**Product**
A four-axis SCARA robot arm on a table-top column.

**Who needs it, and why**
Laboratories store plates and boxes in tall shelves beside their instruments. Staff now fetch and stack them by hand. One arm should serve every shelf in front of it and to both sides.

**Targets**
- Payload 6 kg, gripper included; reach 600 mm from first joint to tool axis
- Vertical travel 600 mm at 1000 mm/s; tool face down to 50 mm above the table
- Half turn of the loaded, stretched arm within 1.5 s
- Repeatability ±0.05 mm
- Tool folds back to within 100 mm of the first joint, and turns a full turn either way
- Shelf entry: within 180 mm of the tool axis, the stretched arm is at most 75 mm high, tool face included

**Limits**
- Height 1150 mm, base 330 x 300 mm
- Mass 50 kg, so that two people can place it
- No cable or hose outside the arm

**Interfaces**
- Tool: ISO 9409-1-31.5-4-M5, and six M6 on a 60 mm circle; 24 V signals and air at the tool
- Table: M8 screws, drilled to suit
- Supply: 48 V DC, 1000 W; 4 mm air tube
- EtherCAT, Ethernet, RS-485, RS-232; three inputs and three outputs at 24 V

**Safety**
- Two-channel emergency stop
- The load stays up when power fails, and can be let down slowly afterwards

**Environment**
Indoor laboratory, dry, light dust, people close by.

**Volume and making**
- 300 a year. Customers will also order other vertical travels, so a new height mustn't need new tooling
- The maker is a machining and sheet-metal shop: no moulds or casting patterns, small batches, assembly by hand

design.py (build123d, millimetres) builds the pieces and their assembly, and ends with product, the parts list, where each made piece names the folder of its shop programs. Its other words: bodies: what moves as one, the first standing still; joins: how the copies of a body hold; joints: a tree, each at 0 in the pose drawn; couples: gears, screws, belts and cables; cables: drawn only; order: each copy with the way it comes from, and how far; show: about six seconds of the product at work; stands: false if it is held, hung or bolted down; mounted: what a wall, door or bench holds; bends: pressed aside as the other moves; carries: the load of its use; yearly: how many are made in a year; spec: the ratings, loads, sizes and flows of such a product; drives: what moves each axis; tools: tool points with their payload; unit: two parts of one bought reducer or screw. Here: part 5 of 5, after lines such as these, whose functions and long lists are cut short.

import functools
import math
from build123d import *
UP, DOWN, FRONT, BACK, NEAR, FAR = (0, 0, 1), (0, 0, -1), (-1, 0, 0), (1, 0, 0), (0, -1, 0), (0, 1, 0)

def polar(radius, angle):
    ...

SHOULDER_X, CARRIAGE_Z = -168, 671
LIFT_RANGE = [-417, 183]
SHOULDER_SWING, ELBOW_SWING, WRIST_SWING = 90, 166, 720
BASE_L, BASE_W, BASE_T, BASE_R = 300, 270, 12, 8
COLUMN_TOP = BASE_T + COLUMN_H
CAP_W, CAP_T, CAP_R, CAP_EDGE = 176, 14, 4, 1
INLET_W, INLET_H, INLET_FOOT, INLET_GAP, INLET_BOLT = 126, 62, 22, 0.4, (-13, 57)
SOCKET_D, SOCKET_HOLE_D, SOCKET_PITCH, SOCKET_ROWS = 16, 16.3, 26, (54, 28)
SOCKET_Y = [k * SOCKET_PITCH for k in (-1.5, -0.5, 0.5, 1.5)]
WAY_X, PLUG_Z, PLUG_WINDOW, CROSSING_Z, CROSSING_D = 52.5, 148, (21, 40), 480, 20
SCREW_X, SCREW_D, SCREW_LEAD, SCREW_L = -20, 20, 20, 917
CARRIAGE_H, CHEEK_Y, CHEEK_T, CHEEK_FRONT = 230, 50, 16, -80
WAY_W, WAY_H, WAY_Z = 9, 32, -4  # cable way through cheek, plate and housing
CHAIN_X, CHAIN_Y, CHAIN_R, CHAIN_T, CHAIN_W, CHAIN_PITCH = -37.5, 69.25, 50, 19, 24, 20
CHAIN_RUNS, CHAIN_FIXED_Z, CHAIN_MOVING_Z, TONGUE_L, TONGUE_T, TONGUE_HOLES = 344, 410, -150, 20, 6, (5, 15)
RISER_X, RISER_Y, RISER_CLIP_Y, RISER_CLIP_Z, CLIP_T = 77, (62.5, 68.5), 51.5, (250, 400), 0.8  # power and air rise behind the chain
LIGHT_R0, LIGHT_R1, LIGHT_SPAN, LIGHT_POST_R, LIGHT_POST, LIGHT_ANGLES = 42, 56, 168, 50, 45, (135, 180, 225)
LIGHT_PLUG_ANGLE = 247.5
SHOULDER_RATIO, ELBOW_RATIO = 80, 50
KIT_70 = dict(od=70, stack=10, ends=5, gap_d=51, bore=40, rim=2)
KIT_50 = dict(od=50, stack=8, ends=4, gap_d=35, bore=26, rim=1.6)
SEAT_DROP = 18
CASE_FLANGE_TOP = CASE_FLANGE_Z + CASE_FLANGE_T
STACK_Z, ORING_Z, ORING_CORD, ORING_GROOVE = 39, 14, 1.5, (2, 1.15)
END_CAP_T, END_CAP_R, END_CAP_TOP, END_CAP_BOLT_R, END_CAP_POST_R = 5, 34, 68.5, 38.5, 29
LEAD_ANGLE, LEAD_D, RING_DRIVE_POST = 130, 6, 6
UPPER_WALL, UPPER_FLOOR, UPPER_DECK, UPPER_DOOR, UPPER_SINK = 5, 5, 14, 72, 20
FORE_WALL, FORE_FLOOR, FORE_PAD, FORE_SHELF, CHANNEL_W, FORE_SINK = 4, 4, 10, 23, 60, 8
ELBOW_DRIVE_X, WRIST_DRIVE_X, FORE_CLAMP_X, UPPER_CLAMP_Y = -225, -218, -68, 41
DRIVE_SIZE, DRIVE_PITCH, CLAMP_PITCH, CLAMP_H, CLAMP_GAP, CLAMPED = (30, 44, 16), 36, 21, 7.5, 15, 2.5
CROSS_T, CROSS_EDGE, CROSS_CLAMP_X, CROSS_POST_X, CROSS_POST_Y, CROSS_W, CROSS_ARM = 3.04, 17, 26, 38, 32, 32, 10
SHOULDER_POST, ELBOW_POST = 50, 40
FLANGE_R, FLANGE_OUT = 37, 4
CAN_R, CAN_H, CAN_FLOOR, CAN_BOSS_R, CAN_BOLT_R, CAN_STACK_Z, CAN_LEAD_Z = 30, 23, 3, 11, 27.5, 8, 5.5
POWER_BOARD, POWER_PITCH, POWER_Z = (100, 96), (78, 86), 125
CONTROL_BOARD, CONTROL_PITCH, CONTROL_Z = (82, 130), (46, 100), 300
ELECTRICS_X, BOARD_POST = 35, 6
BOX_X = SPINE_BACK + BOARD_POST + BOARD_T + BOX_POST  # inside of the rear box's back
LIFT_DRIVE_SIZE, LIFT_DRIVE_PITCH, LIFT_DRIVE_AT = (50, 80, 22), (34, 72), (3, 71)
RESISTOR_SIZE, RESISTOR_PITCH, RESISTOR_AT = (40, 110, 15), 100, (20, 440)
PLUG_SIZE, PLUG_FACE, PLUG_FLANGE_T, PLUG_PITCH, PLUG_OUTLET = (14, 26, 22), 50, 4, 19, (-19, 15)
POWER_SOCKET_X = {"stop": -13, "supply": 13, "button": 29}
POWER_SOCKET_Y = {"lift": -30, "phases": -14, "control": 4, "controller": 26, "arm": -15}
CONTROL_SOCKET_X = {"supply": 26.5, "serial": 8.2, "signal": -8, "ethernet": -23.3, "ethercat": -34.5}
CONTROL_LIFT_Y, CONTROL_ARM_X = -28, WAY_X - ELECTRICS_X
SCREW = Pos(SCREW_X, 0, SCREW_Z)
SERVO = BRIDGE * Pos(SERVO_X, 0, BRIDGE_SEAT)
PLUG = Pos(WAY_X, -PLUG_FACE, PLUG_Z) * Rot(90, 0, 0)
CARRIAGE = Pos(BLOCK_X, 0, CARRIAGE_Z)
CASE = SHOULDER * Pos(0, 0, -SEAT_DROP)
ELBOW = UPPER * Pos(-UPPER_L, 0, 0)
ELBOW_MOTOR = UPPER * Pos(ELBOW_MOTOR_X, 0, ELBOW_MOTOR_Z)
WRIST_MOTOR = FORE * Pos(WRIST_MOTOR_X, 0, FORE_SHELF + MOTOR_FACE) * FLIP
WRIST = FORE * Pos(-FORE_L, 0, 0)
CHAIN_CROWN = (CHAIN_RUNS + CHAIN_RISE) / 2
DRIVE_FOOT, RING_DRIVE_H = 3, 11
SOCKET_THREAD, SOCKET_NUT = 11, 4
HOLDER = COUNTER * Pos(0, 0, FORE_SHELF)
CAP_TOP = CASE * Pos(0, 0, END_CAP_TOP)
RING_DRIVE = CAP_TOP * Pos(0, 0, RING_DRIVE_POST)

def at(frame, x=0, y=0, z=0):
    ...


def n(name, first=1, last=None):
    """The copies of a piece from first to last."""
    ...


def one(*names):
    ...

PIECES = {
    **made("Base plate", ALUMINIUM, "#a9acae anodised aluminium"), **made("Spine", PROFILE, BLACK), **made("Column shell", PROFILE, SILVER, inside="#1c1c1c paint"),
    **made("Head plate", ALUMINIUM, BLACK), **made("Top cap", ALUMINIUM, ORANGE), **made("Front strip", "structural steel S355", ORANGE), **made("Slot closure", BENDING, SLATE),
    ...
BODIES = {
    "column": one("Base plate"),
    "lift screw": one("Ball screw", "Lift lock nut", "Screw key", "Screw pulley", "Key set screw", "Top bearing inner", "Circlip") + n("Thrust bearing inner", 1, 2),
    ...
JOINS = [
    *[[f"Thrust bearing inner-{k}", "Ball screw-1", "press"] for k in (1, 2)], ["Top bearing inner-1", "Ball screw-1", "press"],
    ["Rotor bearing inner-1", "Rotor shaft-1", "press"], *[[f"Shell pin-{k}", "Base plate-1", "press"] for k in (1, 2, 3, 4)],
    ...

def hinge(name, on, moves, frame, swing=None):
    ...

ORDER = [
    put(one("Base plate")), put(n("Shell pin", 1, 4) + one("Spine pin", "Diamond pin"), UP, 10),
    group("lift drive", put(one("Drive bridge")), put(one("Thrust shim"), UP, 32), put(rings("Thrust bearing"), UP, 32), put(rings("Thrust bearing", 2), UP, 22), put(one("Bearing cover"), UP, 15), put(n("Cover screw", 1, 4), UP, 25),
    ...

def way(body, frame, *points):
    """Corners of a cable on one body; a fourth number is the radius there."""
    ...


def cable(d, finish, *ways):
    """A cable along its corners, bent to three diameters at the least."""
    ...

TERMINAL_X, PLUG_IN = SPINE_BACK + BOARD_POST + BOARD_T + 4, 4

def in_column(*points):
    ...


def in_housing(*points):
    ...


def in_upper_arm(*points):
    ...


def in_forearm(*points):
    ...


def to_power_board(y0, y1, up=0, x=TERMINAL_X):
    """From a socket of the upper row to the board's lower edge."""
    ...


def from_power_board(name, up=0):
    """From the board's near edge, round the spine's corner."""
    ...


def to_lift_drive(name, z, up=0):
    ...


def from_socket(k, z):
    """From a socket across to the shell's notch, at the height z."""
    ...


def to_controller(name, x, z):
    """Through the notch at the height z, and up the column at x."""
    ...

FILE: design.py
def chain_way(r, y, z, *rise):
    """Round the energy chain at the radius r in the lane y, up past the rail block, then forward at the height z through carriage, cheek and housing wall."""
    middle, bottom, (x, lane, _) = CHAIN_X + CHAIN_R, CHAIN_FIXED_Z - CHAIN_CROWN - r, rise[-1]
    return (in_column((middle + r, y, bottom, r), (middle - r, y, bottom, r))
            + way("carriage", Pos(0, 0, CARRIAGE_Z), (middle - r, y, CHAIN_MOVING_Z + 14), *rise, (x, lane, WAY_Z + z), (-40, 57.5, WAY_Z + z), (-54, CHEEK_Y, WAY_Z + z)))


def in_bore(y):
    """The three lines lie side by side in a clamp, and in a triangle in a joint's bore."""
    return (-1.5, 0.6 * y) if y else (2.7, 0)


def upper_arm_way(y):
    """Through the clamp in the housing in the lane y, down the shoulder's bore, round the elbow's motor, and through the next clamp."""
    return (in_housing((CROSS_EDGE, y, OVER_MOTOR), (*in_bore(y), OVER_MOTOR))
            + in_upper_arm((*in_bore(y), 30 if y else 24), (-60, 23 + 1.4 * y, 24), (-86, 50.5 + 1.4 * y, 20), (-129, 49.5 + 1.2 * y, 17), (-150, UPPER_CLAMP_Y + y, UPPER_DECK + CLAMPED),
                           (-181 - y, UPPER_CLAMP_Y + y, UPPER_DECK + CLAMPED)))


def forearm_way(y):
    """Through the clamp over the elbow's pulley in the lane y, down its bore, and through the forearm's clamp."""
    return (way("upper arm", ELBOW, (CROSS_EDGE, y, OVER_PULLEY), (*in_bore(y), OVER_PULLEY))
            + in_forearm((*in_bore(y), FORE_PAD + CLAMPED if y else 7), (-36, y, FORE_PAD + CLAMPED), (-82 + y, y, FORE_PAD + CLAMPED)))


SOCKET_X, NOTCH_Y, CONTROL_PLUG_Y, DRIVE_TOP = BOX_X - INLET_GAP - SOCKET_THREAD, 61.5, -66, LIFT_DRIVE_AT[1] + LIFT_DRIVE_SIZE[1] / 2 - 5
OVER_MOTOR, OVER_PULLEY = CASE_FLANGE_TOP - SEAT_DROP + SHOULDER_POST + CROSS_T + CLAMPED, UPPER_DECK + ELBOW_POST + CROSS_T + CLAMPED
LANE, UNDER_LID, PAST_WHEEL, CHAIN_LANES, CHAIN_DROP_X = 4.9, 52.6, 26.8, (65.25, 73.5), CHAIN_X + 2 * CHAIN_R
POWER_LEAD, BUS_LEAD, AIR_TUBE = "#d9701f rubber", "#3f8f4a rubber", "#3b78c4 plastic"
ARM_LEADS = ((5, POWER_LEAD, -LANE), (4.5, BUS_LEAD, 0))
CABLES = [
    # Sockets to power board: supply, two wires to each pole; both stop channels; the release button
    *[cable(3.5, finish, to_power_board(SOCKET_Y[2] + 2 * side, POWER_SOCKET_X["supply"] + pole * side, up, x))
      for side, finish in ((1, "red rubber"), (-1, "black rubber")) for pole, up, x in ((2.5, 2, 96), (7.6, -2, TERMINAL_X))],
    cable(3.5, "yellow rubber", to_power_board(SOCKET_Y[1], POWER_SOCKET_X["stop"])),
    cable(3, "black rubber", to_power_board(SOCKET_Y[3], POWER_SOCKET_X["button"])),
    # To the controller: 24 V with the stop circuit's signals, serial lines, inputs and outputs, both networks
    cable(4.5, "red rubber", from_power_board("controller"),
          in_column(*[(ELECTRICS_X + CONTROL_SOCKET_X["supply"], y, z) for y, z in ((-NOTCH_Y, POWER_Z + POWER_SOCKET_Y["controller"]), (-NOTCH_Y, 200), (CONTROL_PLUG_Y, CONTROL_Z - CONTROL_BOARD[1] / 2))])),
    cable(3, "grey rubber", from_socket(0, 54), to_controller("serial", 77.5, 54)),
    cable(3.5, "grey rubber", from_socket(6, 48), to_controller("signal", 73, 48)),
    cable(3.5, BUS_LEAD, from_socket(5, 40), to_controller("ethernet", 68.5, 40)),

    cable(3.5, BUS_LEAD, from_socket(4, 30), to_controller("ethercat", 64, 30)),
    # Lift drive: plus and minus; the lead that shorts the phases; 24 V, torque off and brake; bus in and out; braking resistor; motor with brake and encoder
    cable(3.5, "red rubber", to_lift_drive("lift", 84, 2.5)),
    cable(3.5, "black rubber", to_lift_drive("lift", 79.5, -2.5)),
    cable(5, "black rubber", to_lift_drive("phases", 91)),
    cable(4.5, "yellow rubber", to_lift_drive("control", 98.5)),
    cable(5.5, BUS_LEAD, in_column(*[(x, CONTROL_PLUG_Y, CONTROL_Z + CONTROL_LIFT_Y) for x in (-1, -17.5)], (-17.5, -65, 160), (-5, -64, 130), (-5, -64, DRIVE_TOP))),
    cable(4.5, "white rubber", in_column((RESISTOR_AT[0] - RESISTOR_SIZE[0] / 2, -64, 410), (-14, -64, 410), (-14, -74, 340), (-14, -74, 160), (-5, -74, 130), (-5, -74, DRIVE_TOP))),
    cable(9, "black rubber", way("column", PLUG, (PLUG_OUTLET[0], 0, PLUG_OUTLET[1])), in_column((6, -PLUG_FACE - PLUG_OUTLET[1], PLUG_Z), (6, -68, DRIVE_TOP))),
    # Through the energy chain to the shoulder's drive: power, which rises behind the chain and loops into its fixed end, and the bus, which crosses the spine
    cable(6.5, POWER_LEAD, in_column(*[(TERMINAL_X, y, POWER_Z + POWER_SOCKET_Y["arm"]) for y in (43, RISER_Y[0])], (TERMINAL_X, RISER_Y[0], 140), (RISER_X, RISER_Y[0], 168), (RISER_X, RISER_Y[0], 505),
                                     (37, 63.5, 505), (37, CHAIN_LANES[0], 475), (CHAIN_DROP_X, CHAIN_LANES[0], 442)),
          chain_way(CHAIN_R, CHAIN_LANES[0], 8, (-25, 70.5, -114), (-11, 66, -85), (-11, 63, -50)), in_housing((50, CHEEK_Y, 50), (22, 44.5, 62), (7, 44.5, 62))),
    cable(5, BUS_LEAD, in_column(*[(WAY_X, CONTROL_PLUG_Y, z) for z in (CONTROL_Z + CONTROL_BOARD[1] / 2, 400)], (WAY_X, -73, 440), (WAY_X, -73, CROSSING_Z),
                                 *[(WAY_X, CHAIN_LANES[1], z) for z in (CROSSING_Z, 458)], (CHAIN_DROP_X, CHAIN_LANES[1], 436)),
          chain_way(CHAIN_R, CHAIN_LANES[1], 0, (-36, 75, -108), (-15, 70.5, -55)), in_housing((48, CHEEK_Y, 42), (20, 37.5, 62), (7, 37.5, 62))),
    # Shoulder drive: motor, encoder, light
    cable(4, "black rubber", way("carriage", CASE, *[(*polar(END_CAP_POST_R, LEAD_ANGLE), z) for z in (STACK_Z + KIT_70["stack"] + KIT_70["ends"], END_CAP_TOP + RING_DRIVE_POST)])),
    cable(2.5, "grey rubber", way("carriage", CAP_TOP, (27.5, 0, 4), (27.5, 0, RING_DRIVE_POST))),
    cable(2.5, "red rubber", way("carriage", RING_DRIVE, *[(*polar(r, LIGHT_PLUG_ANGLE), RING_DRIVE_H + 2.4) for r in (30, LIGHT_R0)])),
    # Shoulder drive to elbow drive, and on to the wrist drive
    *[cable(d, finish, in_housing((7, -43 - y, 62), (15.5, -43 - y, 62), (24.5, -43 - y, OVER_MOTOR), (53 + y, -43 - y, OVER_MOTOR), (53 + y, y, OVER_MOTOR)), upper_arm_way(y),
            in_upper_arm((-196 - y, 6 + 1.6 * y, 20), (-206, 6 + 1.6 * y, 20))) for d, finish, y in ARM_LEADS],
    *[cable(d, finish, in_upper_arm((-230, y, 30), (-230, y, OVER_PULLEY)), forearm_way(y), in_forearm((-112, side * PAST_WHEEL, 15.5), (-201, side * PAST_WHEEL, 15.5), (-201, side * 11.5, 15.5)))
      for (d, finish, y), side in zip(ARM_LEADS, (-1, 1))],
    # Elbow motor and its encoder
    cable(3.5, "black rubber", way("upper arm", ELBOW_MOTOR, (0, -KIT_50["od"] / 2 + 1, CAN_LEAD_Z), (0, -45, CAN_LEAD_Z)), in_upper_arm((-150, -45, 22), (-190, -22, 56), (-217, 3.5, 56), (-217, 3.5, 30))),
    cable(2.5, "grey rubber", way("upper arm", ELBOW_MOTOR, (0, -17.5, -2.4), (0, -52, -2.4)), in_upper_arm((-140, -52, 9), (-158, -50, 24), (-196, -26, 55), (-217, -4.5, 55), (-217, -4.5, 30))),
    # Wrist motor and its encoder; the tool's signals to the slip ring
    cable(3.5, "black rubber", way("forearm", WRIST_MOTOR, (0, -KIT_50["od"] / 2 + 1, CAN_LEAD_Z), (0, -43, CAN_LEAD_Z)), in_forearm((-186, 29, 49), (-210, 4, 51), (-210, 4, 26))),
    cable(2.5, "grey rubber", way("forearm", WRIST_MOTOR, (0, -17.5, -2.4), (0, -36, -2.4)), in_forearm((-186, 26, 53.4), (-210, -3, 53.4), (-210, -3, 26))),
    cable(3.5, "grey rubber", in_forearm((-223, -3, 26), (-223, -3, UNDER_LID), (-268, -3, UNDER_LID))),
    # Air, 4 x 2.5, in one length from its union to the slip ring; it rises inside the elbow belt's loop, so the belt lifts off over it
    cable(4, AIR_TUBE, in_column(*[(x, SOCKET_Y[3], SOCKET_ROWS[1]) for x in (SOCKET_X, 103)], (81, 61.5, 32), (RISER_X, RISER_Y[1], 60), (RISER_X, RISER_Y[1], 540), (52, 70, 540),
                                 (52, CHAIN_LANES[1], 520), (CHAIN_DROP_X + 4.5, CHAIN_LANES[1], 496)),
          chain_way(CHAIN_R + 4.5, CHAIN_LANES[1], -8, (-41, 76.5, -100), (-17, 76.5, -50)), in_housing((47, CHEEK_Y, 34), (47, 30, 34), (56, LANE + 2, 34), (56, LANE, OVER_MOTOR)),
          upper_arm_way(LANE), in_upper_arm((-214, 38, 18), (-244, 10, 34), (-244, 10, OVER_PULLEY), (-272, LANE, OVER_PULLEY)), forearm_way(LANE),
          in_forearm((-104, PAST_WHEEL, 20.4), (-222, PAST_WHEEL, 20.4), (-222, PAST_WHEEL, UNDER_LID), (-255, 3, UNDER_LID), (-268, 3, UNDER_LID))),
]

product = {
    "name": "Column arm, 600 mm, 6 kg",
    "yearly": 300,
    "pieces": PIECES,
    "bodies": BODIES,
    "joins": JOINS,
    "joints": [
        {"name": "lift", "type": "slide", "on": "column", "moves": "carriage", "at": at(CARRIAGE), "axis": UP, "range": LIFT_RANGE},
        hinge("shoulder", "carriage", "upper arm", CASE, SHOULDER_SWING),
        hinge("elbow", "upper arm", "forearm", ELBOW, ELBOW_SWING),
        hinge("wrist", "forearm", "flange", WRIST, WRIST_SWING),
        hinge("lift screw", "column", "lift screw", SCREW), hinge("lift rotor", "column", "lift rotor", SERVO),
        hinge("shoulder rotor", "carriage", "shoulder rotor", CASE), hinge("elbow input", "upper arm", "elbow input", ELBOW), hinge("elbow rotor", "upper arm", "elbow rotor", ELBOW_MOTOR),
        hinge("countershaft", "forearm", "countershaft", HOLDER), hinge("wrist rotor", "forearm", "wrist rotor", WRIST_MOTOR)],
    "couples": [
        {"follows": "lift screw", "drive": "lift", "ratio": -360 / SCREW_LEAD, "between": one("Ball screw", "Ball nut"), "unit": True},
        {"follows": "lift rotor", "drive": "lift screw", "between": one("Lift motor pulley", "Screw pulley"), "belt": "Lift belt-1"},
        {"follows": "shoulder rotor", "drive": "shoulder", "ratio": -SHOULDER_RATIO, "between": one("Shoulder reducer input", "Shoulder reducer output"), "unit": True},
        {"follows": "elbow input", "drive": "elbow", "ratio": -ELBOW_RATIO, "between": one("Elbow reducer input", "Elbow reducer output"), "unit": True},
        {"follows": "elbow rotor", "drive": "elbow input", "between": one("Elbow pinion", "Elbow pulley"), "belt": "Elbow belt-1"},
        {"follows": "countershaft", "drive": "wrist", "between": one("Counter pinion", "Wrist pulley"), "belt": "Wrist belt-1"},
        {"follows": "wrist rotor", "drive": "countershaft", "between": one("Wrist pinion", "Counter wheel"), "belt": "Counter belt-1"}],
    # Lift: 1.27 N m (3.8 peak) on a 20 mm lead at 90 %. Shoulder: 0.75 N m x 80 x 70 %, capped by the reducer.
    # Elbow: 0.25 N m (0.7 peak) x 2.4, less 0.3 N m for the reducer's seals and drag, x 50 x 90 %; its peak is capped by the reducer.
    # Wrist: the same motor x 12 x 90 %; the drive caps it at 5 N m, which is 61 N in the first belt and 145 N in the second.
    "drives": [
        {"joint": "lift", "by": one("Lift motor", "Lift motor shaft"), "rated": 350, "peak": 1050, "speed": 1000, "brake": True},
        {"joint": "shoulder", "by": one("Shoulder stator", "Shoulder rotor"), "rated": 34, "peak": 74, "speed": 180, "brake": False},
        {"joint": "elbow", "by": one("Flat stator", "Flat rotor"), "rated": 13.5, "peak": 34, "speed": 250, "brake": False},
        {"joint": "wrist", "by": n("Flat stator", 2) + n("Flat rotor", 2), "rated": 2.7, "peak": 5, "speed": 720, "brake": False}],
    "tools": [{"on": "Tool flange-1", "at": at(WRIST, z=-FLANGE_OUT), "payload_kg": 6}],
    "bends": [["Energy chain-1", copy] for copy in one("Chain end") + n("Chain head screw", 1, 2) + n("Rail block", 1, 2) + n("Block screw", 1, 8)],
    # Rails
    #   48 V, 21 A: from the user's supply, on two pins and two wires of 2.5 mm2 to each pole, through a 25 A fuse on the power board.
    #     The motors' currents below are phase currents; from the rail the lift takes 10 A and the arm 8 A, and the drives' limits keep its peak under 32 A.
    #   48 V switched: behind two DC relays in series, the second bridged by a precharge resistor; then 20 A fuse and 2.5 mm2 to the lift, 15 A fuse and 1.5 mm2 to the wrist.
    #   24 V, 3 A: step-down converter on the power board, ahead of the relays: relay coils, controller, the drives' logic, lift brake, light, inputs and outputs; the arm's share has a 2 A fuse, the stop button's feed one of 1 A.
    #   3.3 V, 0.6 A: converter on the controller board. 5 V, 0.1 A: from each drive to its encoder.
    # Stop, category 1
    #   The controller sees either channel of the stop button open, and brakes all axes under power within 0.2 s. Each channel holds a force-guided relay for 0.4 s from a capacitor.
    #   Either relay then takes the drives' torque, opens a 48 V relay and cuts the lift's brake, whatever the drive's output does. A further relay drops and shorts the lift motor's phases.
    #   The controller reads back both force-guided relays and the voltage behind each 48 V relay, and lets them pull in again only on a reset.
    #   The release button is live only with the stop dropped and the phases shorted: the arm and its load sink at about 70 mm/s.
    # Loads
    #   Lift motor, 10 A, 30 A peak, with its encoder and its 24 V 0.3 A brake: lift drive, by the black 9 mm cable. The yellow lead loops the brake through the power board.
    #   Braking resistor, 970 W at 54 V: the lift drive's chopper, by the white cable.
    #   Shoulder motor, 6 A, 13 A peak, its encoder, and the light board, 24 V 40 mA: shoulder drive, by three short leads in the housing.
    #   Elbow motor and wrist motor, 2.8 A, 8 A peak each, and their encoders: the drive in the same arm, by a black and a grey cable.
    #   Arm drives: orange cables bring 48 V on 2 x 1.5 mm2, and 24 V and both channels of safe torque off on 3 x 0.25 mm2. In the chain they are sheathed;
    #     in the arms they are loose thin-wall ETFE cores (2.1 and 1.1 across) in a braid, which twist freely between the clamps on both sides of each joint.
    #     Green cables chain EtherCAT from the controller over lift, shoulder and elbow to wrist. In the column and the chain they are one sheathed, shielded quad;
    #     in the arms they are two loose twisted pairs of thin-wall ETFE cores (0.14 mm2, 0.9 across), each in its own served screen, in a braid like the orange ones.
    #   Tool: 24 V 1 A and the wrist drive's own three inputs and three outputs, through the slip ring to its keyed socket; air by the blue tube to its M5 port.
    #   Three inputs and three NPN outputs for the cell, 24 V: controller board, by the grey cable to the signal socket. There is no fan.
    "cables": CABLES,
    "order": ORDER,
    "show": [
        {"move": {"lift": -330, "shoulder": 75, "elbow": -110, "wrist": 35}, "seconds": 1.3},
        {"move": {"shoulder": 55, "elbow": -30, "wrist": -25}, "seconds": 0.7},
        {"move": {"lift": -380}, "seconds": 0.3}, {"light": True, "seconds": 0.2},
        {"move": {"lift": -300, "shoulder": 80, "elbow": -140, "wrist": 60}, "seconds": 0.8},
        {"move": {"lift": 170, "shoulder": -75, "elbow": 130, "wrist": -415}, "seconds": 1.6},
        {"move": {"lift": 130, "shoulder": -55, "elbow": 25, "wrist": -330}, "seconds": 0.7},
        {"move": {"lift": 0, "shoulder": 0, "elbow": 0, "wrist": 0}, "seconds": 1}],
    "carries": [{"on": one("Tool flange"), "newtons": 60}],
    "stands": False,
    "mounted": one("Base plate"),
    "spec": {"grams": 39000, "size": [None, BASE_W, COLUMN_TOP + CAP_T], "volts": 48, "watts": 1000, "mates": [["Tool flange-1", "PCD 31.5"], ["Tool flange-1", "PCD 60"]]},
}
